**Background**

A sewer operator inspects its own concrete and clay pipes, mostly from street manholes, and repairs its machines in its own workshop. It needs a four-wheeled pipe inspection crawler: a remotely driven camera vehicle on a tether. 150 are needed a year.

**Goals**

- Work 200 m from the manhole, pulling 100 N of tether drag on wet concrete, and travel at 25 m/min or more.
- Hold the inspection camera on the pipe's axis in bores of 500 to 700 mm.
- Look squarely at any point of the wall, and follow a joint round and round without turning back. A full turn takes at most 15 s, and going from straight ahead to square on the wall at most 3 s.
- Light its own view, and show the driver the way ahead and behind.
- Pass over 50 mm stones, and under connections that hang 150 mm below the crown of a 500 mm pipe.

**Constraints**

- It goes down a 600 mm manhole hanging level, and weighs at most 25 kg. Any one lowering point must hold 220 N.
- A dead crawler is pulled back by its tether, with up to 1000 N.
- The reels exist. They give 150 V DC, RS-485 and video over 200 m; the supply pair has a loop resistance of 13.3 ohm. The crawler may draw 275 W continuously. The tether's plug fits a MIL-DTL-26482 bayonet socket, shell size 10, 6 pins.
- IP68 under 2 m of water, in sewage, grit and road salt. A slow leak must be reported before water gets in.
- Pipes are ventilated and tested for gas first, so explosion protection isn't asked for.
- The workshop must be able to change shaft seals, tyres and bearings with ordinary tools.

## Design

## What the pipe and the manhole fix

I start with 220 mm tyres. Their tread touches a round pipe about 136 mm from the crawler's middle and 3.5 mm above the tyre's lowest point. The pipe's axis then lies √(250² − 136²) + 3.5 = 213 mm up in a 500 pipe, and 326 mm up in a 700 pipe. The camera must cover that span.

The crown of the 500 pipe is at 213 + 250 = 463 mm. With 150 mm hanging from it, the folded crawler must stay under 313 mm.

In the manhole the corner tyres decide. With axles 132 mm ahead of and behind the middle and a track of 234 mm, a tyre's shoulder lies 142 mm out and 234 mm ahead. Its radius is 274 mm, and the manhole gives 300.

## Four driven tyres from two motors

A motor at each wheel wastes its torque when that wheel loses grip. Chains need tensioning in a sealed space. I use one motor a side and a gear train, and steer by speed difference.

A direct gear pair between neighbouring axles would need 132 mm gears, and the nose is only 86 mm high. Five gears of module 1.5 and 44 teeth, each 66 mm in pitch diameter, link all three axles of a side. The motor drives the middle axle through a 16:32 bevel pair. Each pinion has its own bearings, so the gearhead carries torque only.

If one wheel has all the grip, a mesh carries 14 N m / 33 mm = 424 N. Tooth bending is 424 / (6.5 × 1.5 × 0.4) = 109 MPa, where quenched and tempered 42CrMo4 stands some 200 in idlers, whose teeth bend both ways. Flank pressure and the bevel teeth have still to be worked out.

The middle axles come out through the covers too, and carry small ribbed wheels 66 mm above the floor. The belly is at 67 mm, so on a wide crest these wheels touch just before it and can pull the crawler over when its tyres lose their grip.

## A lift that folds low

A single-stage mast on the 184 mm deck needs 113 mm of stroke plus some 40 mm of guide. It would stand near 340 mm before any camera is on it, so it fails the 313 mm limit. A single arm folds, but pitches lamps and camera by 65°.

A parallelogram folds and keeps the head level. Its 176 mm arms turn from 5° to 70° about a shaft 168 mm up, so the camera's axis moves from 183 to 333 mm. Folded, the pod's top is at 267 mm.

A self-locking worm motor turns a 62-tooth sector through a 17-tooth pinion. A tolerance ring in the pinion slips at 6 N m and protects the worm. Two 50 N gas springs relieve the motor by about 1.5 N m at the bottom.

## Torque at each axis

| Axis | Needed | Available | Speed |
|---|---|---|---|
| Wheels, each side | 100 N × 0.11 m / 2 = 5.5 N m | 5 N m × 2, less losses: 9 N m | 46 rpm, 32 m/min |
| Lift | 3 kg × 9.81 × 0.176 = 5.2 N m (head's mass estimated) | 3.5 × 62/17 = 12.8 N m; slips at 22 | 16°/s |
| Roll | seal and bearing friction, to be tested | 0.25 × 51/17 = 0.75 N m; slips at 1.1 | 30°/s |
| Tilt | O-ring friction, to be tested | 0.25 × 39/17 = 0.57 N m; slips at 0.8 | 39°/s |

## A head that never unwinds

Endless roll rules out a cable loop, so a twelve-way slip ring sits behind the hollow roll shaft, and its wires run through the shaft. Camera tilt is 90° each way, in a fork. Both axes have a slip clutch, because a knock on the camera would otherwise reach a 16 mm gearhead. Angle probes sit behind the clutches and still read true after a slip.

The pod above has two lamps, a forward camera and a rear camera. Beside the rear camera sits a 2 W lamp, without which the driver would back up blind in a dark pipe. Three more lamps sit below, and six small LEDs ring the zoom lens.

## Keeping sewage out

Seals alone don't report a leak. I fill body and head with dry gas at 0.3 bar, which equals 3 m of water, and put a pressure sensor in each. Relief valves open at 0.5 bar, and the body is to be proved at 1 bar. Out to the seal's line that puts 0.1 MPa × 80 × 163 mm = 1.3 kN on the top plate, or 93 N on each of its 14 M3 screws.

Shaft seals have two lips back to back, one for gas and one for water. The axle seals go in from outside, behind the wheel. Each hub runs round the housing's nose with a 0.5 mm gap that keeps grit off the seal.

## Power over 200 m

A 24 V supply could deliver at most 24² / (4 × 13.3) = 11 W through this tether. At 150 V, 275 W draws 2.3 A and 120 V arrives. A converter in the body makes 24 V. At full load the rail gives 9.5 A × 24 V = 228 W, which leaves 47 W for losses and for the coils of two wheel relays, some 0.8 W. The rear lamp's 2 W come off the five front lamps, which the controller dims from 9.6 to 7.6 W while it burns.

The converter and wheel bridges heat an aluminium tray, and the motors a saddle. Both are screwed to the body's walls, which the pipe cools. How hot they run at full load has to be tested.

The lift cable has 220 mm free between plug and gland; the lowest position takes 200.

## Pieces for 150 crawlers a year

At this volume I avoid moulds and patterns, apart from one rubber mould. A cast body would also have to be proved free of pores.

| Pieces | Material | Process | What it asks of the shape |
|---|---|---|---|
| Body | 6061-T6, anodised | milled from one block | 10.5 mm corners in the 98 mm deep hold |
| Covers, carrier, pod, lamp housing, fork, arms, eye brackets | 6061-T6, anodised; the top plate painted | milled | pockets open to at least one side |
| Rims, hubs, axle housings, neck | 6061-T6, anodised | turned | round forms, few cross holes |
| Axles, lift shaft, roll shaft | 420 stainless | turned, hardened, ground | steps that keep presses off the seal tracks |
| Wheel gears, lift sector and pinion | 42CrMo4 | turned, hobbed | run-out for the hob |
| Pivot pins, posts, trunnions, caps | 316 stainless | turned | – |
| Links, clutch plates | 316 stainless | laser-cut | flat |
| Small head gears | brass; 303 for pinions | turned, hobbed | – |
| Small tyres | natural rubber | moulded | one parting face |

Motors, air tyres, bearings, seals, gas springs, cameras, converter, slip ring and valves are bought.

## Building and opening it

Motors, lift drive and boards go into the body from above. Each gear cover is built up on the bench with three axles and five gears, then closed on two dowels. One dowel sits in a hole and the other in a slot, so any cover fits any body. The head is wired with the fork open, and the carrier's rear cover closes last. The lowering eyes are screwed in after the links, and out again before a link is taken off. Wheels go on at the end.

For a new axle seal, one M8 screw frees the wheel; a small wheel comes off only after the two large ones beside it. The rims split, so a tyre comes off without levers.

## Check against the brief

| Target | Verdict |
|---|---|
| 100 N pull | Motors: met, 2 × 9 / 0.11 = 164 N. Grip needs a friction of 100 / 216 = 0.46; to be tested |
| 200 m from the manhole | Supply met: 120 V arrives, and the converter works from 66 V; video to be tested |
| 25 m/min | Met, 32 |
| Camera on axis, 500 to 700 | Met, 183 to 333 mm for 213 to 326; only 7 mm spare at 700 |
| Full turn, 15 s | 12 s at the motor's rated speed, endless; friction to be tested |
| Ahead to square, 3 s | 2.3 s at the motor's rated speed; friction to be tested |
| Square view of any point | Missed at 700: the lens stands 43 + 78 + 7 + 114 = 242 mm ahead, level with the front tyres' edge, and they hide half the picture there. The head must reach farther ahead, and its fit in the manhole be worked out again. Met at 500, with 334 mm |
| Lighting | To be tested |
| View ahead and behind | Both to be tested: ahead, a camera and five lamps serve; behind, the rear lamp's 180 lm, spread over 120° or 3.14 sr, give 57 lux at 1 m |
| 50 mm stones | Met, 66 mm |
| 150 mm obstruction | Met, 463 − 267 = 196 mm free |
| 600 manhole, level | Met for size with the lift raised, 548 mm; level hang to be tested |
| 25 kg | 22 kg estimated, to be weighed |
| Lowering, 220 N a point | Eyes rated 40 kg in a straight pull. A bracket's two M4 screws see 220 × 21 / 4 = 1155 N, or 66 MPa, and its foot 220 × 17 / 66 = 57 MPa; to be tested |
| 1000 N recovery | Eye met in a straight pull: rated 140 kg, and its thread, cut to 9 mm, loads the body with 1000 / (π × 8 × 9 / 2) = 9 MPa, where 6061-T6 shears at some 200; turning the dead gearheads, with their motors shorted, to be tested |
| 275 W | Met continuously only if the converter reaches 228 / 275 = 83%, which its data sheet must show; the 12 A limit allows peaks above it, whose length the controller must still limit |
| Reel's plug, RS-485 and video | Plug met, a shell size 10 socket with 6 pins; RS-485 and video to be tested |
| IP68, 2 m | To be tested, also in road salt: if the 420 stainless pits under the seals, the shafts need a more resistant steel |
| Leak warning | A sensor in body and head has 0.3 − 0.2 = 0.1 bar to warn in at 2 m. Cooling by 23 K takes as much, so the alarm must allow for temperature; its limit has to be worked out |
| Workshop repair | Met for tyres, axle seals and lift seals; missed for the roll seal and the bearings, which need a press. A screw-driven drawing tool with sleeves must therefore come with the crawler; its reach to each bearing has to be worked out |

Weak spots, all still open:

- There is no parking brake. The gearheads are meant to turn backward so that a dead crawler can be recovered, and a steep pipe may therefore move it. It could run into someone at the manhole, so a relay on the drive board shorts each wheel motor whenever it isn't driven, even without power. The creep that remains, the added recovery pull and contacts that close on a running motor have to be tested.
- Roll and tilt have no brakes either. If a test shows that they drift without power, they need them.
- The links stand above the gear covers' edges. From eyes set there the rope would lean out round them, load the eyes sideways and could drop the crawler on someone, so the eyes stand on brackets 70 mm from the middle, where the links' screws end at 60. The rope needs a spreader to hang straight: one 140 mm wide, with two 300 mm legs that clear the raised head, comes with the crawler. If one leg fails, the other eye is pulled aslant, and the test must cover that too.
- The rim flanges are only 4 mm high, and the tyres run at about 1 bar. Pumped harder, a bead could jump off and the tube burst beside someone, so the flanges must be as high as on the tyre's standard rim, at some cost in weight. Their height and curve have to be taken from the tyre maker's rim drawing, and both rims worked out round them.
- If the nearly folded lift drives the camera's nose up against a roof, the links see 125 N × 162 / 11.5 = 1.8 kN between them. Their pins aren't sized for that, so before release they must be made stronger, or the lift's force limited near the fold. Until then the driver must stop first.

## Not ready for the manhole yet

The model that follows still has the low rim flanges, the weak link pins and the short reach of the head, and neither the drawing tool nor the spreader. The flanges can hurt someone, and all three hold up its release. The spreader must be ready before a crawler is first lowered, and the tool when the first crawler is delivered.

design.py (build123d, millimetres) builds the pieces and their assembly, and ends with product, the parts list, where each made piece names the folder of its shop programs. Its other words: bodies: what moves as one, the first standing still; joins: how the copies of a body hold; joints: a tree, each at 0 in the pose drawn; stops: copies that meet at the end of a range; loops: pins that close a linkage; couples: gears, screws, belts and cables; rolls: how it runs on the floor; cables: drawn only; order: each copy with the way it comes from, and how far; show: about six seconds of the product at work; along: threaded on before the wire is fixed; yearly: how many are made in a year; spec: the ratings, loads, sizes and flows of such a product; drives: what moves each axis; tools: tool points with their payload. Part 1 of 4:

FILE: design.py
"""Pipe inspection crawler: geared six-axle chassis on four air tyres, parallelogram lift, roll-and-tilt zoom camera."""

import functools
import math

from build123d import *


# x runs across, the nose points to -y, and the floor under the middle axle is the origin.
X, Y, Z = Vector(1, 0, 0), Vector(0, 1, 0), Vector(0, 0, 1)
SIDES = (1, -1)
PITCH = {2: 0.4, 2.5: 0.45, 3: 0.5, 4: 0.7, 5: 0.8, 6: 1, 8: 1.25, 10: 1, 12: 1}  # fine from M10
CLEARANCE = {2: 2.4, 2.5: 2.9, 3: 3.4, 4: 4.5, 5: 5.5, 6: 6.6}
CAP_HEAD = {2: (3.8, 1.5), 2.5: (4.5, 2), 3: (5.5, 2.5), 4: (7, 3), 5: (8.5, 4), 6: (10, 5), 8: (13, 6)}  # ISO 4762: head, key
SUNK_HEAD = 2.24  # ISO 10642: head over thread
GROOVE = {1: (1.4, 0.75), 1.5: (2.1, 1.15)}  # cord: width and depth of its groove
LEAD_IN = 0.5
BREAK = 0.3  # off the edges that a hand meets
TIGHT = 0.008  # of a bearing's seat: k5 on a shaft, N6 in a housing
DOWEL_SUNK = 4.5  # of a 3 x 8 dowel, in the piece that holds it

# Body
AXLE_Z = 110  # the tyres' radius
GEAR_PITCH = 66  # from each axle to its idler
AXLES_Y = (-2 * GEAR_PITCH, 0, 2 * GEAR_PITCH)
IDLERS_Y = (-GEAR_PITCH, GEAR_PITCH)
BODY_X, NOSE_Y, TAIL_Y = 49, -182, 188
BELLY_Z, LEDGE_Z, DECK_Z = 67, 153, 184
NOSE = [(NOSE_Y + 12, LEDGE_Z), (NOSE_Y, LEDGE_Z - 12), (NOSE_Y, BELLY_Z + 25), (NOSE_Y + 30, BELLY_Z)]
TOWER_X, TOWER_Y, DECK_Y = 34, -69, 3  # the lift's housing stands ahead of the deck
BAY_X, BAY_FLOOR, BAY_STEP_Y, BAY_STEP_Z = 39, 85, -116, 97
LIP_Y, LIP_R = -172.6, 4  # the bay's floor ends in a land, 1 short of where it would run out in the chin
HOLD_X, HOLD_Y, HOLD_FLOOR = 38, (13.5, 172), 86  # room for motors and boards
SHELF_Y, SHELF_Z = 24, (169.5, 177.5)  # the lift motor hangs under it
LIFT_ROOM_X, LIFT_ROOM_Y, LIFT_ROOM_FLOOR = 21, (-63, -4), 148
SECTOR_PIT_X, SECTOR_PIT_FLOOR, PROBE_WAY_X = (-2, LIFT_ROOM_X), 128, -10.5
HATCH_X, HATCH_Y, HATCH_RIM, HATCH_T = 28, (-32, 50), 10.5, 4  # opening in the belly
GEAR_ROOM_R, GEAR_ROOM_X, GEAR_SEAL_R = 35.5, 41.5, 38.2
COVER_T = 8
COVER_X = BODY_X + COVER_T
COVER_SCREWS = [(y * GEAR_PITCH / 2, AXLE_Z + z) for y in (-3, -1, 1, 3) for z in (-31, 31)] + [(y, AXLE_Z + z) for y in (-174.5, 174.5) for z in (-14, 14)]
COVER_DOWELS = [(-160, 145), (160, 145)]
DOWEL_SLOT, COVER_DOWEL_DEPTH = (6, 4.04), 4.5  # the first dowel places the cover; the second lies in a slot, and only keeps it from turning
SLING_X, SLING_Y = 70, 17  # the lowering eyes stand outboard of the links, and so far ahead, over the centre of mass
SLING_W, SLING_FOOT, SLING_TOP = 20, 6, 12  # of their brackets
SLING_SCREWS = [(BODY_X + COVER_T / 2, s * 6) for s in SIDES]
PLATE_T, PLATE_END = 12, 182
PLATE_Z = DECK_Z + PLATE_T
PLATE_SCREWS = [(s * 45, 19 + 35 * i) for s in SIDES for i in range(5)] + [(s * 33.5, y) for s in SIDES for y in (7.5, 177.5)]
LID_T = 9
LID_SCREWS = [(s * 29.5, y) for s in SIDES for y in (-61, -24, -3)]
HATCH_SCREWS = [(s * 34.5, y) for s in SIDES for y in (-30, 9, 48)]
JUNCTION_Y, JUNCTION = 90, (41, 44, 18)
JUNCTION_SCREWS = [(x, y) for x in (-14, 14) for y in (-16, 16)]
JUNCTION_SOCKET_Z, JUNCTION_ROOF = 8.5, 8
RELIEF_Y = 137
TAIL_Z, TAIL_W, TAIL_L, TAIL_POST, TAIL_TOP = 140, 32, 57, 26, 35
TAIL_SCREWS = [(x, z) for x in (-11, 11) for z in (-11, 11)]
TAIL_SOCKET_Y = TAIL_L - TAIL_POST / 2
SOCKET_SCREWS = [(x, y) for x in (-9.1, 9.1) for y in (-9.1, 9.1)]  # MIL-DTL-26482 flange, shell size 10
SOCKET_BARREL, SOCKET_HOLE, TAIL_WAY = 14.3, 15, 12.5  # its rear barrel and cut-out, and the wire way
EYE_Z = 98

# Wheel drives
WHEEL_MODULE, WHEEL_TEETH = 1.5, 44
GEAR_X, GEAR_W = 42, 6.5
BEARINGS_X = (55, 77)  # two 6003, with a sleeve between them
SEAL_W = 7  # of all shaft seals
HOUSING_SCREW_R, IDLER_PIN_DEPTH = 22, 6
HUB_X, HUB_L, HOUSING_NOSE_R = 96, 21, 19
BEVEL_TEETH, BEVEL_FACE = (16, 32), 8
MOTOR_X, MOTOR_SCREW_R = 19, 14
BULKHEAD_Y, BULKHEAD_Z = (42, 50), (88, 126)
BLOCK_X, BLOCK_Y = 36, (27, BULKHEAD_Y[0])  # it holds a 6902 and a 6802 for each bevel pinion
BLOCK_SCREWS, BLOCK_DOWELS = [(0, AXLE_Z + s * 11.5) for s in SIDES], [(s * 24, 92) for s in SIDES]
SADDLE_Y, SADDLE_TOP, SADDLE_SCREWS = (105, 150), 101, [(112, 91), (143, 91)]
MOTOR_CAN_R, MOTOR_PAD_T = 17.5, 0.5
BULKHEAD_SCREWS_Z = (AXLE_Z - 16, AXLE_Z + 16)
GEAR_KEY_X, WHEEL_KEY_X = 54.5, HUB_X + 18.5  # outer ends of the keys
TRAY_Y, TRAY_Z, TRAY_SCREWS_Y = (102, 168), (130, 138), (120, 150)
STANDOFF_L, BOARD_T, BOARD_POST_X, BOARD_POSTS_Y = 30, 1.6, 31, (46, 162)
BOARD_Z = TRAY_Z[1] + STANDOFF_L
DRIVE_BOARD, DRIVE_BOARD_Y = (72, 130), 102.5
HEAT_BAR, HEAT_BAR_Y, HEAT_BAR_SCREWS = (56, 11, STANDOFF_L - 0.8), 112.5, [(-20, 0), (20, 0)]  # under both wheel bridges
RESISTOR_X, RESISTOR_Z = 11, 19  # the brake resistor's screw, in the bar's front
CONVERTER_Y, CONVERTER_SCREWS = 137, [(x, y) for x in (-23.6, 23.6) for y in (-13.1, 13.1)]  # quarter brick

# Wheels
TRACK, BLOCKS = 234, 32
BEAD_R, RIM_R, RIM_W, RIM_SPLIT = 50, 54, 50, -3  # 4 inch bead seat; the tyres carry 55 N each, and run at 1 bar
RIM_SCREW_R, VALVE_ANGLE = 30, 45
WHEEL_TURNS = (200, 50, 20, 140)
SMALL_R, SMALL_BORE, SMALL_X, SMALL_W, SMALL_RIBS = 44, 32, 62, 20, 30

# Lift
LIFT_Y, LIFT_Z, ARM_L = -43, 168, 176
LIFT_ANGLE, LIFT_RANGE, LIFT_STOPS = 53, (5, 70), (4.5, 70.5)
LINK_BACK, LINK_UP = 32, 9  # from the arm's pivots to the link's
ARM_X, ARM_T, ARM_HUB_R, ARM_TOP = 35.5, 17, 14.5, 14
LINK_X, LINK_T, LINK_W = 54, 3, 18
LINK_SCREW_Y, BRACKET_X = 11, BODY_X - 7
SPRING_X = ARM_X + ARM_T / 2
SPRING_EYE = (120, -1)  # along the arm, and above its axis
SPRING_SCREW_L, SPRING_SCREW_THREAD = 10, 5
ANCHOR_Y, ANCHOR_H = -80, 7
ANCHOR_PEG_D, ANCHOR_PEG_L = 4, 6  # pressed home with the anchor's slot in line with the gas spring
ARM_PLATE_AT, WASHER_SUNK, ARM_SHIM_T = 24, 3, 1
ARM_STEP, ARM_STEP_AT = 1, 30  # the outer face is set back round the hub
LIFT_TEETH, LIFT_MESH = (17, 62), -29  # module 1; the pinion's direction from the shaft
SECTOR_SPAN, SECTOR_X, LIFT_GEAR_W = (-21.5, -7.5), 12, 8  # the span is in pitches from the key, and ends in a gap each way
STOP_X, STOP_R, SECTOR_HUB_X, SECTOR_HUB_R = 7.5, 29, -4.5, 14
LIFT_MAGNET, LIFT_PROBE = (24, 30, 3), (-6, -39.5)
LIFT_BEARING_X, LIFT_RING, LIFT_PINION_L = 22, (9.5, 12), 14  # the tolerance ring's seat and width
LIFT_MOTOR_X, LIFT_MOTOR_SCREWS = 7, [(y, z) for y in (-13, 36) for z in (-15, 15)]
SHELF_SCREW, SHELF_DOWELS = (17.2, 18), [(9.8, 18), (24.6, 18)]
FOOT_Y, FOOT_H, FOOT_SCREW = (1.5, 22), 16, (SHELF_SCREW[0], 6.5)  # the lift bracket's foot; its front screw goes in from below, and takes the pull of the mesh and the lower stop

# Carrier, pod and lamp, from the roll axis on the carrier's face
CARRIER_X, CARRIER_L, CARRIER_Z, CARRIER_COVER_T = 28, 48, (-57.5, 47), 6
CARRIER_ROOM_X, CARRIER_ROOM_Z, CARRIER_WALL = 19, (-46, 37), 5
ARM_PIN_Y, PIN_RELIEF, PIN_NECK, PIN_PORT = 7, 2.5, 6.2, 8.6
PIVOTS = [(ARM_PIN_Y, 0), (ARM_PIN_Y + LINK_BACK, LINK_UP)]
CARRIER_SCREWS = [(s * 24.5, z) for s in SIDES for z in (-50, -10, 40)]
ACCESSORY_HOLES = [(18 + 10.5 * i, 29) for i in range(3)]
GLANDS_Z, GLAND_L = (30, -38), 17
HEAD_BOARD, HEAD_BOARD_Z, HEAD_BOARD_GAP = (36, 54), -4, 5
HEAD_BOARD_SCREWS = [(x, z) for x in (-14.5, 14.5) for z in (-23.5, 23.5)]
POD_Y, POD_Z, POD_BEZEL_T, POD_COVER_T = (-40, 56), 63.5, 10, 6
POD_SECTION = [(0, 83.5), (41, 79.5), (46, 74.5), (46, 51), (42, CARRIER_Z[1])]
POD_BACK_X, POD_LAMP_X, POD_GLAND_X = 33, 30.5, 17
POD_SCREWS = [(-15, 6), (15, 6), (0, 35)]
POD_BEZEL_SCREWS = [(s * x, POD_Z + t * z) for s in SIDES for t in SIDES for x, z in ((17.5, 11), (41.5, 9.5))]
POD_COVER_SCREWS = [(s * 28.5, POD_Z + t * 10.5) for s in SIDES for t in SIDES]
LAMP_Y, LAMP_Z, LAMP_SIZE, LAMP_BEZEL_T, LAMP_PITCH = (-10, 30), -73.5, (80, 32), 13, 27
LAMP_SCREWS = [(-13.5, 5), (13.5, 5), (0, 25.5)]
LAMP_BEZEL_SCREWS = [(s * x, LAMP_Z + t * z) for s in SIDES for t in SIDES for x, z in ((13.5, 10.5), (36, 11))]
LAMP_SLOT_Y, LAMP_SLOT = 15.5, (48, 7)  # wire way under the carrier
LAMP_BORE, LAMP_DEPTH, LAMP_LENS_H, LAMP_WIRE = 18, 12.4, 10.4, 5.5
GLASS_T, LAMP_GLASS, CAMERA_GLASS = 3, 23, 29
CUSHION = GROOVE[1.5][1]  # what is left of the O-ring between a glass and its bezel
GAS_WAY, GAS_WAY_D = (6.5, 20), 3  # from the carrier up into the pod

# Roll and tilt
NECK_R, NECK_L, NECK_SCREW_R = 26, 44, 20
NECK_DOWELS = (20, 200)
HEAD_MODULE, PINION_TEETH, ROLL_TEETH, IDLER_TEETH, TILT_TEETH, HEAD_GEAR_W = 0.5, 17, 51, 63, 39, 3.5
ROLL_MOTOR_Z = -HEAD_MODULE * (PINION_TEETH + ROLL_TEETH) / 2
HEAD_MOTOR_SCREW, HEAD_MOTOR_SHAFT, SLIP_RING_SCREW = 5.5, 11, 9.5
CLUTCH_T, ROLL_PLATE, TILT_PLATE = 0.8, 24, 16  # the slip clutches' plates
ROLL_MAGNET, TILT_MAGNET, ROLL_PROBE_Z = (16, 25, 3), (8, 14, 2), 16.5
PROBE, TILT_PROBE_R, TILT_PROBE_ANGLE = (14, 7, 3.5), 16.5, 25
FORK_Y, FORK_SCREW_R = -51, 17
TILT_Y, TILT_ANGLE = -114, 20
FORK_BACK, FORK_CROTCH, FORK_BEND, FORK_H, FORK_TIP_R = FORK_Y - TILT_Y, 32, 24, 27.5, 19  # from the tilt axis
CHEEK_X, CHEEK_T, CHEEK_COVER_T, CHEEK_FLOOR = 23, 10, 5, 30
CAP_Y = HEAD_MODULE * (IDLER_TEETH + TILT_TEETH) / 2
TILT_MOTOR_Y = CAP_Y + HEAD_MODULE * (IDLER_TEETH + PINION_TEETH) / 2
CHEEK_SCREWS = [(y, z) for y in (39, 57) for z in (-22, 22)]
CHEEK_DOWELS = [(48, s * 23) for s in SIDES]
FORK_ROOM = (20, 34)
HEAD_VALVE, HEAD_RELIEF = (-12, 48), (9, 45.5)
CAMERA_X, CAMERA_R, CAMERA_SHOULDER, CAMERA_FRONT, FACE_T = 22.5, 30, 21, -36, 5
CAMERA_ROOM, CAMERA_ROOM_BACK = (34, 44), 17
FACE_SCREWS = [(x, z) for x in (-7, 7) for z in (-26.3, 26.3)]
CRADLE_T, CRADLE_L, CRADLE_SCREWS = 4, 36, [(x, z) for x in (-13.5, 13.5) for z in (-7, 7)]
ZOOM, ZOOM_BARREL, ZOOM_FOOT_T, ZOOM_SCREWS = (26, 30, 45), 20, 3, [(0, -14), (0, -32)]
RING_R, RING_STEP = 18, 33
RING_LEDS = [(RING_R * math.sin(math.radians(a + i * RING_STEP)), RING_R * math.cos(math.radians(a + i * RING_STEP))) for a in (0, 180) for i in (-1, 0, 1)]


def polar(r, angle):
    return r * math.cos(math.radians(angle)), r * math.sin(math.radians(angle))


def ring_of(r, count=4, first=45):
    return [polar(r, first + 360 * i / count) for i in range(count)]


def mirrored(half):
    """A whole outline from its right half."""
    return half + [(-a, b) for a, b in reversed(half) if a]


def middle(span):
    return (span[0] + span[1]) / 2


def length(span):
    return span[1] - span[0]


PINION_Y, PINION_Z = (a + b for a, b in zip((LIFT_Y, LIFT_Z), polar(sum(LIFT_TEETH) / 2, LIFT_MESH)))


# ---------------------------------------------------------------- features
def across(x):
    """The plane at x, drawn in y and z."""
    return Plane.YZ.offset(x)


def facing(y):
    """The plane at y, drawn in x and z; it looks forward."""
    return Plane.XZ.offset(-y)


def level(z):
    return Plane.XY.offset(z)


def seat(point, way, spin=0):
    """A place whose z points along way; its x starts along X, or along Y if way lies along X."""
    start = Y if abs(way.X) > 0.5 else X
    return Plane(point, x_dir=start, z_dir=way).location * Rot(0, 0, spin)


def seats(plane, points, way):
    return [seat(plane.from_local_coords(p), way) for p in points]


def chamfered(points):
    """The corners of an outline; a third number in a point chamfers that corner."""
    corners = []
    for before, here, after in zip(points[-1:] + points[:-1], points, points[1:] + points[:1]):
        spot = Vector(*here[:2])
        corners += [spot + (Vector(*other[:2]) - spot).normalized() * here[2] for other in (before, after)] if len(here) > 2 else [spot]
    return corners


def outline(points):
    corners = chamfered(points)
    face = Face(Wire.make_polygon(corners))
    return face if face.normal_at().Z > 0 else Face(Wire.make_polygon(corners[::-1]))


def turn(profile):
    """Revolves a profile of radius and height about z."""
    revolve(Plane.XZ * outline(profile), Axis.Z)


def hole(places, steps, thread=None, fit=False):
    """Cuts a round hole at each place; steps are diameter and depth, from the mouth down. Its first diameter may be a thread, or a fit."""
    wall = [(d / 2, -depth) for d, depth in steps]
    shape = Solid.revolve(Plane.XZ * outline([(0, 0), *wall, *([(0, wall[-1][1])] if wall[-1][0] else [])]), 360, Axis.Z)
    with Locations(*places):
        add(shape, mode=Mode.SUBTRACT)


def drill(places, d, depth, point=False):
    hole(places, [(d, 0), (d, depth), *([(0, depth + 0.3 * d)] if point else [])])


def bore(places, d, depth, *further):
    """A seat with a lead-in, and further diameters and depths under it."""
    steps = [(d + 2 * LEAD_IN, 0), (d, LEAD_IN), (d, depth)]
    for d, depth in further:
        steps += [(d, steps[-1][1]), (d, depth)]
    hole(places, steps, fit=True)


def dowel_hole(places, d, depth):
    """Reamed and blind, with the drill's run-out under it."""
    core, drilled = round(d - 0.2, 1), depth + 0.6
    hole(places, [(d + 0.6, 0), (d, 0.3), (d, depth), (core, depth), (core, drilled), (0, drilled + 0.3 * core)], fit=True)


def tap_drill(m):
    return {8: 6.8}.get(m, m - PITCH[m])


def tap(places, m, depth):
    """A blind thread, with the tap drill's run-out under it."""
    core, drilled = tap_drill(m), depth + 1.6 * PITCH[m]
    hole(places, [(m, 0), (m, depth), (core, depth), (core, drilled), (0, drilled + 0.3 * core)], thread=m)


def tap_through(places, m, depth):
    hole(places, [(m, 0), (m, depth)], thread=m)


def counterbore(places, m, sunk, depth):
    head = CAP_HEAD[m][0] + 0.5
    hole(places, [(head, 0), (head, sunk), (CLEARANCE[m], sunk), (CLEARANCE[m], depth)])


def countersink(places, m, depth):
    head = SUNK_HEAD * m
    hole(places, [(head, 0), (CLEARANCE[m], (head - CLEARANCE[m]) / 2), (CLEARANCE[m], depth)])


def rounded(width, height, radius, centre=(0, 0)):
    """A rounded rectangle that can be grown: the line of a pocket, and of the seal round it."""
    def line(grow=0):
        with BuildSketch(mode=Mode.PRIVATE) as sketch:
            with Locations(centre):
                if 2 * radius >= min(width, height):
                    SlotOverall(width + 2 * grow, height + 2 * grow) if width > height else Circle(radius + grow)
                else:
                    RectangleRounded(width + 2 * grow, height + 2 * grow, radius + grow)
        return sketch.face()
    return line


def circle(d, centre=(0, 0)):
    return rounded(d, d, d / 2, centre)


def pocket(plane, face, depth, way):
    extrude(plane * face, amount=depth, dir=way, mode=Mode.SUBTRACT)


def seal_offset(cord):
    """From a pocket's wall to the middle of its seal."""
    return {1: 1.5, 1.5: 2.2}[cord]


def seal_groove(plane, line, cord, way):
    width, depth = GROOVE[cord]
    outer, inner = (line(seal_offset(cord) + s * width / 2).outer_wire() for s in SIDES)
    pocket(plane, Face(outer, [inner]), depth, way)


def keyway(shaft_d, width, end, key_length):
    """DIN 6885 keyway on the +x side of a shaft."""
    with BuildSketch(across(shaft_d / 2 - width / 2 - 0.5)) as slot:
        with Locations((0, end - key_length / 2)):
            SlotOverall(key_length, width, rotation=90)
    extrude(slot.sketch, amount=width, mode=Mode.SUBTRACT)


def keyway_reach(bore_d, width):
    return bore_d / 2 + width / 2 - 0.2


def hub_keyway(bore_d, width):
    """DIN 6885 keyway on the +x side of a bore."""
    Box(keyway_reach(bore_d, width), width, 400, align=(Align.MIN, Align.CENTER, Align.CENTER), mode=Mode.SUBTRACT)


def flat_bore(d, flat):
    """A bore with a flat on its +x side, flat from the axis."""
    with BuildSketch() as section:
        Circle(d / 2)
        with Locations((flat + d / 2, 0)):
            Rectangle(d, d, mode=Mode.SUBTRACT)
    extrude(section.sketch, amount=100, both=True, mode=Mode.SUBTRACT)


def flank(module, teeth, backlash, r):
    """Half the angle that an involute tooth of 20 degrees takes at radius r."""
    pitch, alpha = module * teeth / 2, math.radians(20)
    involute = lambda a: math.tan(a) - a
    return math.degrees((math.pi * module / 2 - backlash) / (2 * pitch) + involute(alpha) - involute(math.acos(min(pitch * math.cos(alpha) / r, 1))))


def backlash(module):
    return 0.06 * module


def cut_teeth(module, teeth, z0, z1):
    """Cuts the gaps of a spur gear; one tooth stands on +x."""
    pitch = module * teeth / 2
    root, tip = pitch - 1.25 * module, pitch + 1.05 * module
    foot = max(root + 0.2 * module, pitch * math.cos(math.radians(20)))
    half = lambda r: 180 / teeth - flank(module, teeth, backlash(module), r)
    with BuildSketch(level(z0), mode=Mode.PRIVATE) as gap:
        with BuildLine():
            for s in SIDES:
                ThreePointArc(*(polar(r, s * half(r)) for r in (foot, pitch, tip)))
            Polyline(polar(foot, half(foot)), polar(root, 0.75 * half(foot)), polar(root, -0.75 * half(foot)), polar(foot, -half(foot)))
            Polyline(polar(tip, half(tip)), (tip + module, 0), polar(tip, -half(tip)))
        make_face()
    cutter = extrude(gap.sketch, amount=z1 - z0, dir=Z, mode=Mode.PRIVATE)
    with PolarLocations(0, teeth, 180 / teeth):
        add(cutter, mode=Mode.SUBTRACT)


def tip_radius(module, teeth):
    return module * (teeth / 2 + 1)


def meshing(angle, teeth, toward, other_teeth):
    """How the other gear stands, which lies in the direction toward."""
    return toward + 180 + 180 / other_teeth - (angle - toward) * teeth / other_teeth


# ---------------------------------------------------------------- body
HOLD_LINE = rounded(2 * HOLD_X, length(HOLD_Y), 10.5, (0, middle(HOLD_Y)))
LIFT_ROOM_LINE = rounded(2 * LIFT_ROOM_X, length(LIFT_ROOM_Y), 8.5, (0, middle(LIFT_ROOM_Y)))
HATCH_LINE = rounded(2 * HATCH_X, length(HATCH_Y), 10.5, (0, middle(HATCH_Y)))
HOUSING_LINE = circle(47.6)
TAIL_LINE, SOCKET_LINE = circle(TAIL_WAY), circle(SOCKET_HOLE)


def gear_line(radius, cusp):
    """Round the five gears of one side, dipping in between them."""
    with BuildSketch(mode=Mode.PRIVATE) as sketch:
        with Locations(*[(y, AXLE_Z) for y in AXLES_Y + IDLERS_Y]):
            Circle(radius)
        fillet([v for v in sketch.vertices() if abs(v.Y - AXLE_Z) > 1], cusp)
    return sketch.face()


def gear_seal_line(grow=0):
    grow -= seal_offset(1.5)
    return gear_line(GEAR_SEAL_R + grow, 7 - grow)


def tower_plan(back):
    with BuildSketch(mode=Mode.PRIVATE) as plan:
        add(outline(mirrored([(TOWER_X, TOWER_Y), (TOWER_X, back)])))
        fillet(plan.vertices().group_by(Axis.Y)[0], 3)
    return plan.face()


def make_body():
    with BuildPart() as body:
        with BuildSketch(across(0)):
            add(outline([*NOSE, (TAIL_Y, BELLY_Z, 8), (TAIL_Y, LEDGE_Z)]))
        extrude(amount=BODY_X, both=True)
        with BuildSketch(level(LEDGE_Z)) as deck:
            add(tower_plan(DECK_Y))
            add(outline(mirrored([(BODY_X, DECK_Y), (BODY_X, TAIL_Y)])))
            fillet([v for v in deck.vertices() if abs(v.Y - DECK_Y) < 0.1 and abs(v.X) < BODY_X - 1], 6.5)
        extrude(amount=DECK_Z - LEDGE_Z)
        # the bay between the nose's cheeks
        for back, floor in ((TOWER_Y, BAY_STEP_Z), (BAY_STEP_Y, BAY_FLOOR)):
            pocket(level(floor), rounded(2 * BAY_X, 200, 8.5, (0, back - 100))(), LEDGE_Z - floor, Z)
        pocket(level(BAY_FLOOR), rounded(2 * BAY_X, 20, LIP_R, (0, LIP_Y - 10))(), 1, -Z)
        chamfer([e for e in body.edges() if abs(abs(e.center().X) - BAY_X) < 0.01 and e.center().Y < NOSE[0][0] and e.center().Z > BAY_FLOOR + 1], BREAK)
        step_edge = rounded(58.4, 0.4, 0.2, (0, BAY_STEP_Y - 0.5))
        loft([level(BAY_STEP_Z - 4.3) * step_edge(), level(BAY_STEP_Z) * step_edge(4.3)], ruled=True, mode=Mode.SUBTRACT)
        # rooms inside
        pocket(level(DECK_Z), HOLD_LINE(), DECK_Z - SHELF_Z[1], -Z)
        pocket(level(DECK_Z), rounded(2 * HOLD_X, HOLD_Y[1] - SHELF_Y, 10.5, (0, middle((SHELF_Y, HOLD_Y[1]))))(), DECK_Z - HOLD_FLOOR, -Z)
        pocket(level(DECK_Z), LIFT_ROOM_LINE(), DECK_Z - LIFT_ROOM_FLOOR, -Z)
        pocket(level(DECK_Z), rounded(length(SECTOR_PIT_X), length(LIFT_ROOM_Y), 8.5, (middle(SECTOR_PIT_X), middle(LIFT_ROOM_Y)))(), DECK_Z - SECTOR_PIT_FLOOR, -Z)
        pocket(level(BELLY_Z), HATCH_LINE(), SHELF_Z[0] - BELLY_Z, Z)
        pocket(level(SHELF_Z[0]), rounded(21, 60, 10.4, (PROBE_WAY_X, 10))(), 3, Z)  # for the lift probe's lead
        pocket(level(BELLY_Z), rounded(2 * (HATCH_X + HATCH_RIM), length(HATCH_Y) + 2 * HATCH_RIM, 8.5, (0, middle(HATCH_Y)))(), HATCH_T, Z)
        chamfer(body.faces().filter_by(Plane.XY).sort_by(Axis.Z)[0].inner_wires()[0].edges(), BREAK)
        seal_groove(level(DECK_Z), HOLD_LINE, 1.5, -Z)
        seal_groove(level(DECK_Z), LIFT_ROOM_LINE, 1.5, -Z)
        tap(seats(level(DECK_Z), PLATE_SCREWS + LID_SCREWS, Z), 3, 7)
        tap(seats(level(BELLY_Z + HATCH_T), HATCH_SCREWS, -Z), 3, 7)
        drill(seats(level(SHELF_Z[1]), [SHELF_SCREW], Z), CLEARANCE[5], length(SHELF_Z))
        hole(seats(level(SHELF_Z[1]), SHELF_DOWELS, Z), [(3, 0), (3, length(SHELF_Z))], fit=True)
        tap(seats(level(SHELF_Z[0]), [FOOT_SCREW], -Z), 5, 10.5)
        tap(seats(level(LIFT_ROOM_FLOOR), [LIFT_PROBE], Z), 2, 5.5)
        dowel_hole(seats(level(LEDGE_Z), [(s * SPRING_X, ANCHOR_Y) for s in SIDES], Z), ANCHOR_PEG_D, ANCHOR_PEG_L + 0.5)
        for s in SIDES:
            side, floor, out = across(s * BODY_X), across(s * GEAR_ROOM_X), X * s
            pocket(side, gear_line(GEAR_ROOM_R, 4), BODY_X - GEAR_ROOM_X, -out)
            seal_groove(side, gear_seal_line, 1.5, -out)
            pocket(floor, circle(52, (0, AXLE_Z))(), GEAR_ROOM_X - HATCH_X + 2, -out)  # way in for the bevel wheel
            tap(seats(side, COVER_SCREWS, out), 4, 7.3)
            dowel_hole(seats(side, COVER_DOWELS, out), 4, 6.5)
            tap(seats(side, [(LINK_SCREW_Y, LIFT_Z + LINK_UP)], out), 5, 7.5)
            countersink(seats(floor, [(middle(BULKHEAD_Y), z) for z in BULKHEAD_SCREWS_Z], out), 4, GEAR_ROOM_X - HOLD_X)
            countersink(seats(floor, [(y, middle(TRAY_Z)) for y in TRAY_SCREWS_Y] + SADDLE_SCREWS, out), 3, GEAR_ROOM_X - HOLD_X)
            bore(seats(across(s * TOWER_X), [(LIFT_Y, LIFT_Z)], out), 24 - TIGHT, TOWER_X - LIFT_BEARING_X, (22, TOWER_X - LIFT_ROOM_X))  # 6802 and shaft seal
        drill([seat((0, TAIL_Y, TAIL_Z), Y)], TAIL_WAY, TAIL_Y - HOLD_Y[1])
        tap(seats(facing(TAIL_Y), [(x, TAIL_Z + z) for x, z in TAIL_SCREWS], Y), 4, 10.2)
        tap([seat((0, TAIL_Y, EYE_Z), Y)], 8, 11)
    return body.part


def make_gear_cover():
    """Drawn on the near side; turned about z it fits the far side."""
    with BuildPart() as cover:
        with BuildSketch(across(BODY_X)):
            add(outline(mirrored(NOSE)))
        extrude(amount=COVER_T)
        chamfer(cover.faces().sort_by(Axis.X)[-1].edges(), 1)
        outer, inner = across(COVER_X), across(BODY_X)
        for y in AXLES_Y:
            bore([seat((COVER_X, y, AXLE_Z), X)], 35, COVER_X - BEARINGS_X[0], (30, COVER_T))  # the inner bearing centres its housing
            seal_groove(outer.shift_origin((COVER_X, y, AXLE_Z)), HOUSING_LINE, 1.5, -X)
            countersink(seats(inner, [(y + a, AXLE_Z + b) for a, b in ring_of(HOUSING_SCREW_R)], -X), 4, COVER_T)
        bore(seats(inner, [(y, AXLE_Z) for y in IDLERS_Y], -X), 12, IDLER_PIN_DEPTH)  # blind, so that they can't leak
        counterbore(seats(outer, COVER_SCREWS, X), 4, 4.2, COVER_T)
        dowel_hole(seats(inner, COVER_DOWELS[:1], -X), 4.02, COVER_DOWEL_DEPTH)
        pocket(inner, rounded(*DOWEL_SLOT, DOWEL_SLOT[1] / 2, COVER_DOWELS[1])(), COVER_DOWEL_DEPTH, X)
        chamfer(cover.edges(Select.LAST).group_by(Axis.X)[0], 0.3)
        tap(seats(level(LEDGE_Z), [(x, s * SLING_Y + y) for s in SIDES for x, y in SLING_SCREWS], Z), 4, 7.3)  # the front two hold the lowering eye's bracket
    return cover.part


def make_eye_bracket():
    """It stands on a gear cover's edge, and reaches out under the link and over the small wheel; x is the distance from the crawler's middle."""
    end, under = SLING_X + 7, SLING_TOP - 8
    with BuildPart() as bracket:
        with BuildSketch(facing(SLING_W / 2)):
            add(outline([(BODY_X, 0), (COVER_X + 1, 0), (COVER_X + 4, under), (end, under, 1), (end, SLING_TOP, 2), (COVER_X + 1.5, SLING_TOP), (COVER_X + 1.5, SLING_FOOT), (BODY_X, SLING_FOOT)]))
        extrude(amount=SLING_W)
        drill(seats(level(SLING_FOOT), SLING_SCREWS, Z), CLEARANCE[4], SLING_FOOT)
        tap_through([seat((SLING_X, 0, SLING_TOP), Z)], 5, SLING_TOP - under)
    return bracket.part


def make_top_plate():
    with BuildPart() as plate:
        with BuildSketch(facing(PLATE_END)):
            add(outline(mirrored([(BODY_X, DECK_Z), (BODY_X, PLATE_Z - 3), (BODY_X - 9, PLATE_Z)])))
        extrude(amount=PLATE_END - DECK_Y)
        pocket(level(DECK_Z), rounded(68, 46, 8.5, (0, 41))(), 7, Z)  # headroom over the board
        counterbore(seats(level(PLATE_Z), PLATE_SCREWS, Z), 3, 6, PLATE_T)
        tap(seats(level(PLATE_Z), [(x, JUNCTION_Y + y) for x, y in JUNCTION_SCREWS], Z), 3, 7)
        drill([seat((0, JUNCTION_Y, PLATE_Z), Z)], 18, PLATE_T)
        tap_through([seat((0, RELIEF_Y, PLATE_Z), Z)], 10, PLATE_T)
    return plate.part


def make_lift_cover():
    with BuildPart() as cover:
        with BuildSketch(level(DECK_Z)):
            add(tower_plan(DECK_Y - 0.3))
        extrude(amount=LID_T)
        with BuildSketch(across(0)):
            add(outline([(TOWER_Y, DECK_Z + LID_T - 4.5), (TOWER_Y + 4.5, DECK_Z + LID_T), (TOWER_Y, DECK_Z + LID_T)]))
        extrude(amount=TOWER_X, both=True, mode=Mode.SUBTRACT)
        pocket(level(DECK_Z), rounded(2 * LIFT_ROOM_X, 44, 3.5, (0, LIFT_ROOM_Y[1] - 25))(), 7, Z)  # the sector swings in here
        counterbore(seats(level(DECK_Z + LID_T), LID_SCREWS, Z), 3, 3, LID_T)
    return cover.part


def make_belly_cover():
    with BuildPart() as cover:
        with BuildSketch(level(BELLY_Z)):
            add(rounded(2 * (HATCH_X + HATCH_RIM), length(HATCH_Y) + 2 * HATCH_RIM, 8.5, (0, middle(HATCH_Y)))(-0.2))
        extrude(amount=HATCH_T)
        seal_groove(level(BELLY_Z + HATCH_T), HATCH_LINE, 1.5, -Z)
        countersink(seats(level(BELLY_Z), HATCH_SCREWS, -Z), 3, HATCH_T)
    return cover.part


JUNCTION_LINE = circle(22)


def make_junction_block():
    width, deep, high = JUNCTION
    with BuildPart() as block:
        with BuildSketch():
            RectangleRounded(width, deep, 2)
        extrude(amount=high)
        chamfer(block.faces().sort_by(Axis.Z)[-1].edges(), 0.8)
        pocket(level(0), JUNCTION_LINE(), high - JUNCTION_ROOF, Z)
        seal_groove(level(0), JUNCTION_LINE, 1.5, Z)
        counterbore(seats(level(high), JUNCTION_SCREWS, Z), 3, 4, high)
        tap_through([seat((0, 0, high), Z)], 8, JUNCTION_ROOF)  # fill valve
        tap([seat((0, -deep / 2, JUNCTION_SOCKET_Z), -Y)], 10, 14.3)  # the lift cable's socket
    return block.part


def make_tail_block():
    half = TAIL_W / 2
    with BuildPart() as block:
        with BuildSketch(across(0)) as side:
            add(outline([(0, -half), (TAIL_L, -half), (TAIL_L, TAIL_TOP), (TAIL_L - TAIL_POST, TAIL_TOP), (TAIL_L - TAIL_POST, half), (0, half)]))
        extrude(amount=half, both=True)
        chamfer(block.faces().sort_by(Axis.Z)[-1].edges(), 1)
        top = level(TAIL_TOP).shift_origin((0, TAIL_SOCKET_Y, TAIL_TOP))
        way = TAIL_TOP + 6.5
        hole([seat(top.origin, Z)], [(SOCKET_HOLE, 0), (SOCKET_HOLE, 12), (TAIL_WAY, 12), (TAIL_WAY, way), (0, way + 0.3 * TAIL_WAY)])
        drill([seat((0, 0, 0), -Y)], 11, TAIL_SOCKET_Y)
        seal_groove(top, SOCKET_LINE, 1, -Z)
        seal_groove(facing(0), TAIL_LINE, 1, Y)
        tap(seats(top, SOCKET_SCREWS, Z), 3, 7)
        counterbore(seats(facing(TAIL_L), TAIL_SCREWS, Y), 4, 6, TAIL_L)
    return block.part


def make_bulkhead():
    with BuildPart() as plate:
        with BuildSketch(facing(BULKHEAD_Y[1])):
            add(outline(mirrored([(HOLD_X - 0.03, BULKHEAD_Z[0]), (HOLD_X - 0.03, TRAY_Z[1])])))
            add(rounded(54, 40, 3.5, (0, BULKHEAD_Z[1] + 20))(), mode=Mode.SUBTRACT)  # the lift motor passes between the board's posts
        extrude(amount=length(BULKHEAD_Y))
        for s in SIDES:
            bore([seat((s * MOTOR_X, BULKHEAD_Y[1], AXLE_Z), Y)], 20, length(BULKHEAD_Y))
            countersink(seats(facing(BULKHEAD_Y[0]), [(s * MOTOR_X + a, AXLE_Z + b) for a, b in ring_of(MOTOR_SCREW_R)], -Y), 3, length(BULKHEAD_Y))
            tap(seats(across(s * (HOLD_X - 0.03)), [(middle(BULKHEAD_Y), z) for z in BULKHEAD_SCREWS_Z], X * s), 4, 7.6)
        tap(seats(level(TRAY_Z[1]), [(s * BOARD_POST_X, BOARD_POSTS_Y[0]) for s in SIDES], Z), 3, 7)
        tap_through(seats(facing(BULKHEAD_Y[0]), BLOCK_SCREWS, -Y), 4, length(BULKHEAD_Y))
        dowel_hole(seats(facing(BULKHEAD_Y[0]), BLOCK_DOWELS, -Y), 3, DOWEL_SUNK)
    return plate.part


def make_pinion_block():  # each bevel pinion runs in its own bearings, so that the gearheads carry torque only
    front, back = BLOCK_Y
    with BuildPart() as block:
        with BuildSketch(level(BULKHEAD_Z[0])):
            add(outline([(BLOCK_X, front, 1.5), (BLOCK_X, back), (-BLOCK_X, back), (-BLOCK_X, front, 1.5)]))
        extrude(amount=length(BULKHEAD_Z))
        axes = [(s * MOTOR_X, AXLE_Z) for s in SIDES]
        bore(seats(facing(front), axes, -Y), 28 - TIGHT, 7)
        bore(seats(facing(front + 7), axes, -Y), 24 - TIGHT, back - front - 7)
        counterbore(seats(facing(front), BLOCK_SCREWS, -Y), 4, 3, back - front)
        dowel_hole(seats(facing(back), BLOCK_DOWELS, Y), 3.02, 4)
    return block.part


def make_motor_saddle():  # it leads the wheel motors' heat into the floor and both walls of the body, on heat paste
    with BuildPart() as saddle:
        with BuildSketch(facing(SADDLE_Y[1])):
            add(outline(mirrored([(HOLD_X - 0.03, HOLD_FLOOR), (HOLD_X - 0.03, SADDLE_TOP)])))
            with Locations(*[(s * MOTOR_X, AXLE_Z) for s in SIDES]):
                Circle(MOTOR_CAN_R + MOTOR_PAD_T, mode=Mode.SUBTRACT)
        extrude(amount=length(SADDLE_Y))
        for s in SIDES:
            tap(seats(across(s * (HOLD_X - 0.03)), SADDLE_SCREWS, X * s), 3, 7.5)
    return saddle.part


def make_heat_bar():  # it leads the heat of the wheel bridges and the brake resistor down into the tray
    with BuildPart() as bar:
        Box(*HEAT_BAR, align=(Align.CENTER, Align.CENTER, Align.MIN))
        tap(seats(level(0), HEAT_BAR_SCREWS, -Z), 3, 9)
        tap_through([seat((RESISTOR_X, -HEAT_BAR[1] / 2, RESISTOR_Z), -Y)], 3, HEAT_BAR[1])
    return bar.part


def make_board_tray():  # it leads the heat of converter and heat bar into both walls of the body, on heat paste
    with BuildPart() as tray:
        with BuildSketch(level(TRAY_Z[0])):
            add(rounded(2 * HOLD_X - 0.06, length(TRAY_Y), 8, (0, middle(TRAY_Y)))())
            add(rounded(48, 20, 5, (0, TRAY_Y[1]))(), mode=Mode.SUBTRACT)  # the wheel motors' leads come up here
        extrude(amount=length(TRAY_Z))
        posts = [(s * BOARD_POST_X, BOARD_POSTS_Y[1]) for s in SIDES]
        tap_through(seats(level(TRAY_Z[1]), posts + [(x, CONVERTER_Y + y) for x, y in CONVERTER_SCREWS], Z), 3, length(TRAY_Z))
        countersink(seats(level(TRAY_Z[0]), [(x, HEAT_BAR_Y + y) for x, y in HEAT_BAR_SCREWS], -Z), 3, length(TRAY_Z))
        for s in SIDES:
            tap(seats(across(s * (HOLD_X - 0.03)), [(y, middle(TRAY_Z)) for y in TRAY_SCREWS_Y], X * s), 3, 7.5)
    return tray.part


def make_drive_board():
    with BuildPart() as board:
        with BuildSketch():
            RectangleRounded(*DRIVE_BOARD, 6)
            with Locations(*DRIVE_BOARD_HOLES):
                Circle(1.6, mode=Mode.SUBTRACT)
            with Locations(*DRIVE_PEGS.values()):
                Circle(PEG_D / 2, mode=Mode.SUBTRACT)
            with Locations((0, DRIVE_BOARD[1] / 2)):
                RectangleRounded(*DRIVE_BOARD_NOTCH, 2, mode=Mode.SUBTRACT)
            with Locations(*[(s * DRIVE_BOARD[0] / 2, SIDE_NOTCH_Y) for s in SIDES]):
                RectangleRounded(*SIDE_NOTCH, 2, mode=Mode.SUBTRACT)
        extrude(amount=BOARD_T)
    return board.part


DRIVE_BOARD_HOLES = [(s * BOARD_POST_X, y - DRIVE_BOARD_Y) for s in SIDES for y in BOARD_POSTS_Y]
DRIVE_BOARD_NOTCH = (46, 16)  # the harness comes up through it
SIDE_NOTCH, SIDE_NOTCH_Y = (9, 12), -7.3  # for the leads of lift motor and brake resistor
DRIVE_PLUGS = {"near wheel": (19.5, 46), "supply": (6.5, 46), "tether": (-5.5, 46), "far wheel": (-19.5, 46), "lift cable": (0, -11),
               "lift motor": (-22, SIDE_NOTCH_Y), "brake": (24.5, SIDE_NOTCH_Y), "lift probe": (PROBE_WAY_X - 2, -63.5)}  # mouths of the sockets, all on top
PEG_D, DRIVE_PEGS = 3, {name: (DRIVE_PLUGS[name][0], DRIVE_PLUGS[name][1] - 4.6) for name in ("near wheel", "supply", "far wheel")}  # Micro-Fit 3.0 sockets


# ---------------------------------------------------------------- axles and wheels: z is the distance from the crawler's middle
AXLE_R, LAND_R, SEAT_R = 8.5 + TIGHT / 2, 11, 8.485  # under the bearings, the seal's land, the wheel's seat
LAND_X = BEARINGS_X[1] + 10
SEAL_X = HUB_X - 1  # the seal goes in from outside; the hub runs round the housing's nose and keeps grit off it
NOSE_X = SEAL_X - 6.5
AXLE_HOUSING = [(17.5, COVER_X, LEAD_IN), (28, COVER_X, 0.3), (28, 70, 1.5), (21, 70), (21, NOSE_X, 1), (HOUSING_NOSE_R, NOSE_X), (HOUSING_NOSE_R, SEAL_X, LEAD_IN),
                (16, SEAL_X, LEAD_IN), (16, SEAL_X - SEAL_W), (15, SEAL_X - SEAL_W), (15, LAND_X), (17.5, LAND_X)]
AXLE_SLEEVE = [(8.6, BEARINGS_X[0] + 10, 0.3), (10.5, BEARINGS_X[0] + 10, 0.3), (10.5, BEARINGS_X[1], 0.3), (8.6, BEARINGS_X[1], 0.3)]


def axle_profile(clip):
    """clip: the inner face of what the circlip holds (DIN 471, 17 x 1)."""
    end = HUB_X + HUB_L - 0.5
    return [(0, clip - 2.4), (AXLE_R, clip - 2.4, 0.4), (AXLE_R, clip - 1.1), (8.1, clip - 1.1), (8.1, clip), (AXLE_R, clip), (AXLE_R, LAND_X),
            (LAND_R, LAND_X, 0.3), (LAND_R, HUB_X, LEAD_IN), (SEAT_R, HUB_X), (SEAT_R, end, LEAD_IN), (0, end)]


GEAR_CLIP_X, BEVEL_CLIP_X = GEAR_X + 2.2, MOTOR_X + 10
CORNER_AXLE, MIDDLE_AXLE = axle_profile(GEAR_CLIP_X), axle_profile(BEVEL_CLIP_X)
WHEEL_TIP_R = tip_radius(WHEEL_MODULE, WHEEL_TEETH)
AXLE_GEAR = [(8.5, GEAR_CLIP_X), (12.5, GEAR_CLIP_X), (12.5, GEAR_X), (WHEEL_TIP_R, GEAR_X, 0.3), (WHEEL_TIP_R, GEAR_X + GEAR_W, 0.3), (14, GEAR_X + GEAR_W),
             (14, BEARINGS_X[0] - 0.5), (10.5, BEARINGS_X[0] - 0.5), (10.5, BEARINGS_X[0]), (8.5, BEARINGS_X[0], LEAD_IN)]
IDLER_BEARING_X = GEAR_X + GEAR_W - 5
IDLER_GEAR = [(8, GEAR_X), (WHEEL_TIP_R, GEAR_X, 0.3), (WHEEL_TIP_R, GEAR_X + GEAR_W, 0.3), (9.5 - TIGHT / 2, GEAR_X + GEAR_W, LEAD_IN), (9.5 - TIGHT / 2, IDLER_BEARING_X), (8, IDLER_BEARING_X)]
IDLER_PIN = [(0, IDLER_BEARING_X - 0.5), (5 + TIGHT / 2, IDLER_BEARING_X - 0.5, 0.4), (5 + TIGHT / 2, GEAR_X + GEAR_W), (6.02, GEAR_X + GEAR_W, 0.3), (6.02, BODY_X + IDLER_PIN_DEPTH, LEAD_IN), (0, BODY_X + IDLER_PIN_DEPTH)]


def make_axle_housing():
    with BuildPart() as housing:
        turn(AXLE_HOUSING)
        tap(seats(level(COVER_X), ring_of(HOUSING_SCREW_R), -Z), 4, 9.2)
    return housing.part


def make_axle_sleeve():
    with BuildPart() as sleeve:
        turn(AXLE_SLEEVE)
    return sleeve.part


def axle(profile, gear_key):
    with BuildPart() as shaft:
        turn(profile)
        tap([seat((0, 0, profile[-1][1]), Z)], 8, 15.5)
        keyway(17, 5, GEAR_KEY_X, gear_key)
        keyway(17, 5, WHEEL_KEY_X, 16)
    return shaft.part


def make_corner_axle():
    return axle(CORNER_AXLE, 10)


def make_middle_axle():
    return axle(MIDDLE_AXLE, 25)


def make_axle_gear():
    with BuildPart() as gear:
        turn(AXLE_GEAR)
        cut_teeth(WHEEL_MODULE, WHEEL_TEETH, GEAR_X, GEAR_X + GEAR_W)
        hub_keyway(17, 5)
    return gear.part


def make_idler_gear():
    with BuildPart() as gear:
        turn(IDLER_GEAR)
        cut_teeth(WHEEL_MODULE, WHEEL_TEETH, GEAR_X, GEAR_X + GEAR_W)
    return gear.part


def make_idler_pin():
    with BuildPart() as pin:
        turn(IDLER_PIN)
    return pin.part


# the rims lie about the tyre's middle
RIM_HUB = HUB_X - TRACK / 2
HUB_CUP_R = HOUSING_NOSE_R + 0.5
INNER_RIM = [(8.5, RIM_HUB, 0.3), (HUB_CUP_R, RIM_HUB), (HUB_CUP_R, -RIM_W / 2, LEAD_IN), (RIM_R, -RIM_W / 2, 1), (RIM_R, 3 - RIM_W / 2, LEAD_IN), (BEAD_R, 3 - RIM_W / 2), (BEAD_R, RIM_SPLIT, 1),
             (17.97, RIM_SPLIT), (17.97, RIM_HUB + HUB_L, LEAD_IN), (8.5, RIM_HUB + HUB_L, LEAD_IN)]
OUTER_RIM = [(18, RIM_SPLIT, LEAD_IN), (BEAD_R, RIM_SPLIT, 1), (BEAD_R, RIM_W / 2 - 3), (RIM_R, RIM_W / 2 - 3, LEAD_IN), (RIM_R, RIM_W / 2, 1),
             (44, RIM_W / 2, 1), (43, 11), (37, 10, LEAD_IN), (37, RIM_SPLIT + 5), (18, RIM_SPLIT + 5, LEAD_IN)]
SMALL_HUB = [(29, SMALL_X), (SMALL_BORE - 0.05, SMALL_X, LEAD_IN), (SMALL_BORE - 0.05, SMALL_X + SMALL_W), (27, SMALL_X + SMALL_W + 5), (22.5, HUB_X + 3), (14, HUB_X + 3), (14, HUB_X + HUB_L, LEAD_IN),
             (8.5, HUB_X + HUB_L, LEAD_IN), (8.5, HUB_X, 0.3), (HUB_CUP_R, HUB_X), (HUB_CUP_R, NOSE_X + 1), (22, NOSE_X + 1), (22, 71), (29, 71)]


def make_inner_rim():
    with BuildPart() as rim:
        turn(INNER_RIM)
        hub_keyway(17, 5)
        tap_through(seats(level(RIM_SPLIT), ring_of(RIM_SCREW_R, first=0), Z), 6, RIM_W / 2 + RIM_SPLIT)
        with BuildSketch(level(RIM_SPLIT)):  # way for the valve
            with PolarLocations(RIM_SCREW_R + 15, 1, VALVE_ANGLE):
                SlotCenterToCenter(30, 9)
        extrude(amount=-9, mode=Mode.SUBTRACT)
    return rim.part


def make_outer_rim():
    with BuildPart() as rim:
        turn(OUTER_RIM)
        drill(seats(level(RIM_SPLIT + 5), ring_of(RIM_SCREW_R, first=0), Z), CLEARANCE[6], 5)
        drill(seats(level(RIM_SPLIT + 5), [polar(RIM_SCREW_R, VALVE_ANGLE)], Z), 9, 5)
        drill(seats(level(11), [polar(40.5, VALVE_ANGLE + 180)], Z), 4, 7, point=True)  # in the dish's ledge, across from the valve
    return rim.part


def make_small_hub():
    with BuildPart() as hub:
        turn(SMALL_HUB)
        hub_keyway(17, 5)
    return hub.part


def make_small_tyre():
    with BuildPart() as tyre:
        turn([(SMALL_BORE, 0), (SMALL_R, 0), (SMALL_R - 0.3, 6), (SMALL_R - 6, SMALL_W), (SMALL_BORE, SMALL_W)])
        with BuildSketch(Plane.XZ):
            add(outline([(SMALL_R - 2.5, 0), (SMALL_R + 1, 0), (SMALL_R + 1, SMALL_W), (SMALL_R - 8, SMALL_W), (SMALL_R - 2.8, 6)]))
        groove = extrude(amount=1.75, both=True, mode=Mode.PRIVATE)
        with PolarLocations(0, SMALL_RIBS):
            add(groove, mode=Mode.SUBTRACT)
    return tyre.part

# ---------------------------------------------------------------- lift
def make_near_arm():
    """The near arm, lying level: its shaft is the x axis, and it points to -y."""
    along, up = SPRING_EYE
    with BuildPart() as arm:
        with BuildSketch(across(ARM_X)) as side:
            add(outline([(0, ARM_TOP), (-134, ARM_TOP), (-140, 4), (-152, 4), (-162, 9.5), (-ARM_L, 9.5), (-ARM_L, -9.5), (-116, -9.5), (-106, -1), (-40, -10), (-4, -14)]))
            fillet([v for v in side.vertices() if -ARM_L + 1 < v.X < -10], 6.5)
            Circle(ARM_HUB_R)
            with Locations((-ARM_L, 0)):
                Circle(9.5)
        extrude(amount=ARM_T)
        # the gas spring folds into the arm's underside
        with BuildSketch(level(5.5)):
            with Locations((SPRING_X, -70)):
                SlotOverall(88, 13, rotation=90)
            with Locations((SPRING_X, -along + 1)):
                SlotOverall(26, 5, rotation=90)
        extrude(amount=-25, mode=Mode.SUBTRACT)
        outer = across(ARM_X + ARM_T)
        with BuildSketch(outer):
            Rectangle(2 * ARM_STEP_AT, 3 * ARM_HUB_R)
        extrude(amount=-ARM_STEP, mode=Mode.SUBTRACT)
        bore(seats(across(ARM_X), [(0, 0)], -X), 12, ARM_T)
        drill(seats(outer.offset(-ARM_STEP), [(0, 0)], X), 16.4, WASHER_SUNK - ARM_STEP)
        with Locations(seat((0, 0, 0), X, 90)):
            hub_keyway(12, 4)
        bore(seats(across(ARM_X), [(-ARM_L, 0)], -X), 10, ARM_T)
        shoulder = ARM_T - SPRING_SCREW_THREAD
        hole(seats(outer, [(-along, up)], X), [(7.5, 0), (7.5, shoulder - SPRING_SCREW_L + 0.1), (4.1, shoulder - SPRING_SCREW_L + 0.1), (4.1, shoulder)])
        tap_through(seats(across(ARM_X), [(-along, up)], -X), 3, ARM_T / 2)
        tap([seat((SPRING_X, -ARM_PLATE_AT + 4, ARM_TOP), Z)], 4, 8)
    return arm.part


def make_far_arm():
    with BuildPart() as arm:
        add(make_near_arm())
        mirror(about=Plane.YZ, mode=Mode.REPLACE)
    return arm.part


ARM_PLATE, ARM_PLATE_T = (ARM_T - 2 * ARM_STEP, 28), 1.5


def make_arm_plate():
    with BuildPart() as plate:
        with BuildSketch():
            RectangleRounded(*ARM_PLATE, 2)
        extrude(amount=ARM_PLATE_T)
        drill([seat((0, 4, ARM_PLATE_T), Z)], CLEARANCE[4], ARM_PLATE_T)
    return plate.part


def make_link():
    with BuildPart() as link:
        with BuildSketch():
            SlotCenterToCenter(ARM_L, LINK_W)
        extrude(amount=LINK_T)
        hole(seats(level(LINK_T), [(s * ARM_L / 2, 0) for s in SIDES], Z), [(10, 0), (10, LINK_T)], fit=True)
    return link.part


def make_link_bracket():
    """From the link's pivot on the near side; turned about y it fits the far side."""
    wall, face = DECK_Y - LIFT_Y - LINK_BACK, LINK_SHOULDER
    with BuildPart() as bracket:
        with BuildSketch(across(BODY_X)):
            add(rounded(40, 14, 7, (13, 0))())
        extrude(amount=face - BODY_X)
        with BuildSketch(across(BODY_X)):  # bears on the deck's front, so that one screw holds it
            Circle(7)
            Rectangle(wall - 0.05, 14, align=(Align.MIN, Align.CENTER))
        extrude(amount=BRACKET_X - BODY_X)
        bore([seat((BRACKET_X, 0, 0), -X)], 8, face - BRACKET_X)
        drill([seat((face, LINK_SCREW_Y - LIFT_Y - LINK_BACK, 0), X)], CLEARANCE[5], face - BODY_X)
    return bracket.part


JOURNAL_R, COLLAR_END, LINK_SHOULDER = 3.98, ARM_X - 1.1, LINK_X - 1.1


def pin_profile(collar, shoulder, end):
    """A pivot that screws into the carrier's side with M8, with an O-ring in the thread's relief; z is the distance from the crawler's middle."""
    start, relief = CARRIER_X - 9, CARRIER_X - PIN_RELIEF
    return [(0, start), (4, start, 0.8), (4, relief), (PIN_NECK / 2, relief), (PIN_NECK / 2, CARRIER_X), (collar, CARRIER_X, 0.3), (collar, COLLAR_END, 0.3), *shoulder, (JOURNAL_R, end, LEAD_IN), (0, end)]


ARM_PIN_END, LINK_PIN_END = ARM_X + ARM_T + 0.2, LINK_X + LINK_T + 0.2
ARM_PIN = pin_profile(7, [(JOURNAL_R, COLLAR_END)], ARM_PIN_END)
LINK_PIN = pin_profile(8, [(6, COLLAR_END), (6, LINK_SHOULDER, 0.3), (JOURNAL_R, LINK_SHOULDER)], LINK_PIN_END)
LINK_STUD = [(0, BRACKET_X - 1.5), (5.5, BRACKET_X - 1.5, 0.4), (5.5, BRACKET_X), (4.015, BRACKET_X), (4.015, LINK_SHOULDER - 0.1), (JOURNAL_R, LINK_SHOULDER), (JOURNAL_R, LINK_PIN_END, LEAD_IN), (0, LINK_PIN_END)]


def pivot_pin(profile, flats=None):
    with BuildPart() as pin:
        turn(profile)
        tap([seat((0, 0, profile[-1][1]), Z)], 4, 8.2)
        if flats:  # for a spanner
            with Locations(*[(s * (flats / 2 + 5), 0, CARRIER_X + 3.2) for s in SIDES]):
                Box(10, 20, 4.4, mode=Mode.SUBTRACT)
    return pin.part


def make_arm_pin():
    return pivot_pin(ARM_PIN, 12)


def make_link_pin():
    return pivot_pin(LINK_PIN, 14)


def make_link_stud():
    return pivot_pin(LINK_STUD)


ANCHOR_PEG_R = ANCHOR_PEG_D / 2 + 0.015
SPRING_ANCHOR = [(0, -ANCHOR_PEG_L), (ANCHOR_PEG_R, -ANCHOR_PEG_L, LEAD_IN), (ANCHOR_PEG_R, 0), (5, 0), (5, ANCHOR_H + 4.5, 0.8), (0, ANCHOR_H + 4.5)]


def make_spring_anchor():
    with BuildPart() as anchor:
        turn(SPRING_ANCHOR)
        with Locations((0, 0, ANCHOR_H + 5)):
            Box(4.4, 12, 20, mode=Mode.SUBTRACT)
        drill([seat((5, 0, ANCHOR_H), X)], 3, 10)
    return anchor.part


WASHER_X = ARM_X + ARM_T - WASHER_SUNK
SHAFT_END = WASHER_X - 0.3
LIFT_RADII = (5.99, 7.46, 7.5 + TIGHT / 2, 8.485)  # under arm, seal, bearing and sector: each is larger than the last, so that nothing is pressed over a seal's track


def lift_shaft_end(s):
    arm, track, bearing, sector = LIFT_RADII
    shim, seal = s * (ARM_X - ARM_SHIM_T), s * (LIFT_BEARING_X + 5)
    return [(sector, s * LIFT_BEARING_X, 0.2), (bearing, s * LIFT_BEARING_X), (bearing, seal), (track, seal), (track, shim, 0.3), (arm, shim), (arm, s * SHAFT_END, LEAD_IN), (0, s * SHAFT_END)]


SECTOR_END = SECTOR_X + LIFT_GEAR_W  # it stops on the shaft's collar
LIFT_SHAFT = [*lift_shaft_end(-1)[::-1], (LIFT_RADII[3], SECTOR_END), (9.5, SECTOR_END), (9.5, SECTOR_END + 1.5), (LIFT_RADII[3], SECTOR_END + 1.5), *lift_shaft_end(1)]
ARM_KEY_X, ARM_KEY_L, SECTOR_KEY_X = SHAFT_END - 1.5, 12, SECTOR_END - 1
SHAFT_WASHER = [(2.75, 0), (8, 0), (8, 3.5, LEAD_IN), (SUNK_HEAD * 2.5, 3.5), (2.75, 3.5 + 2.75 - SUNK_HEAD * 2.5)]
SECTOR_TIP_R = tip_radius(1, LIFT_TEETH[1])
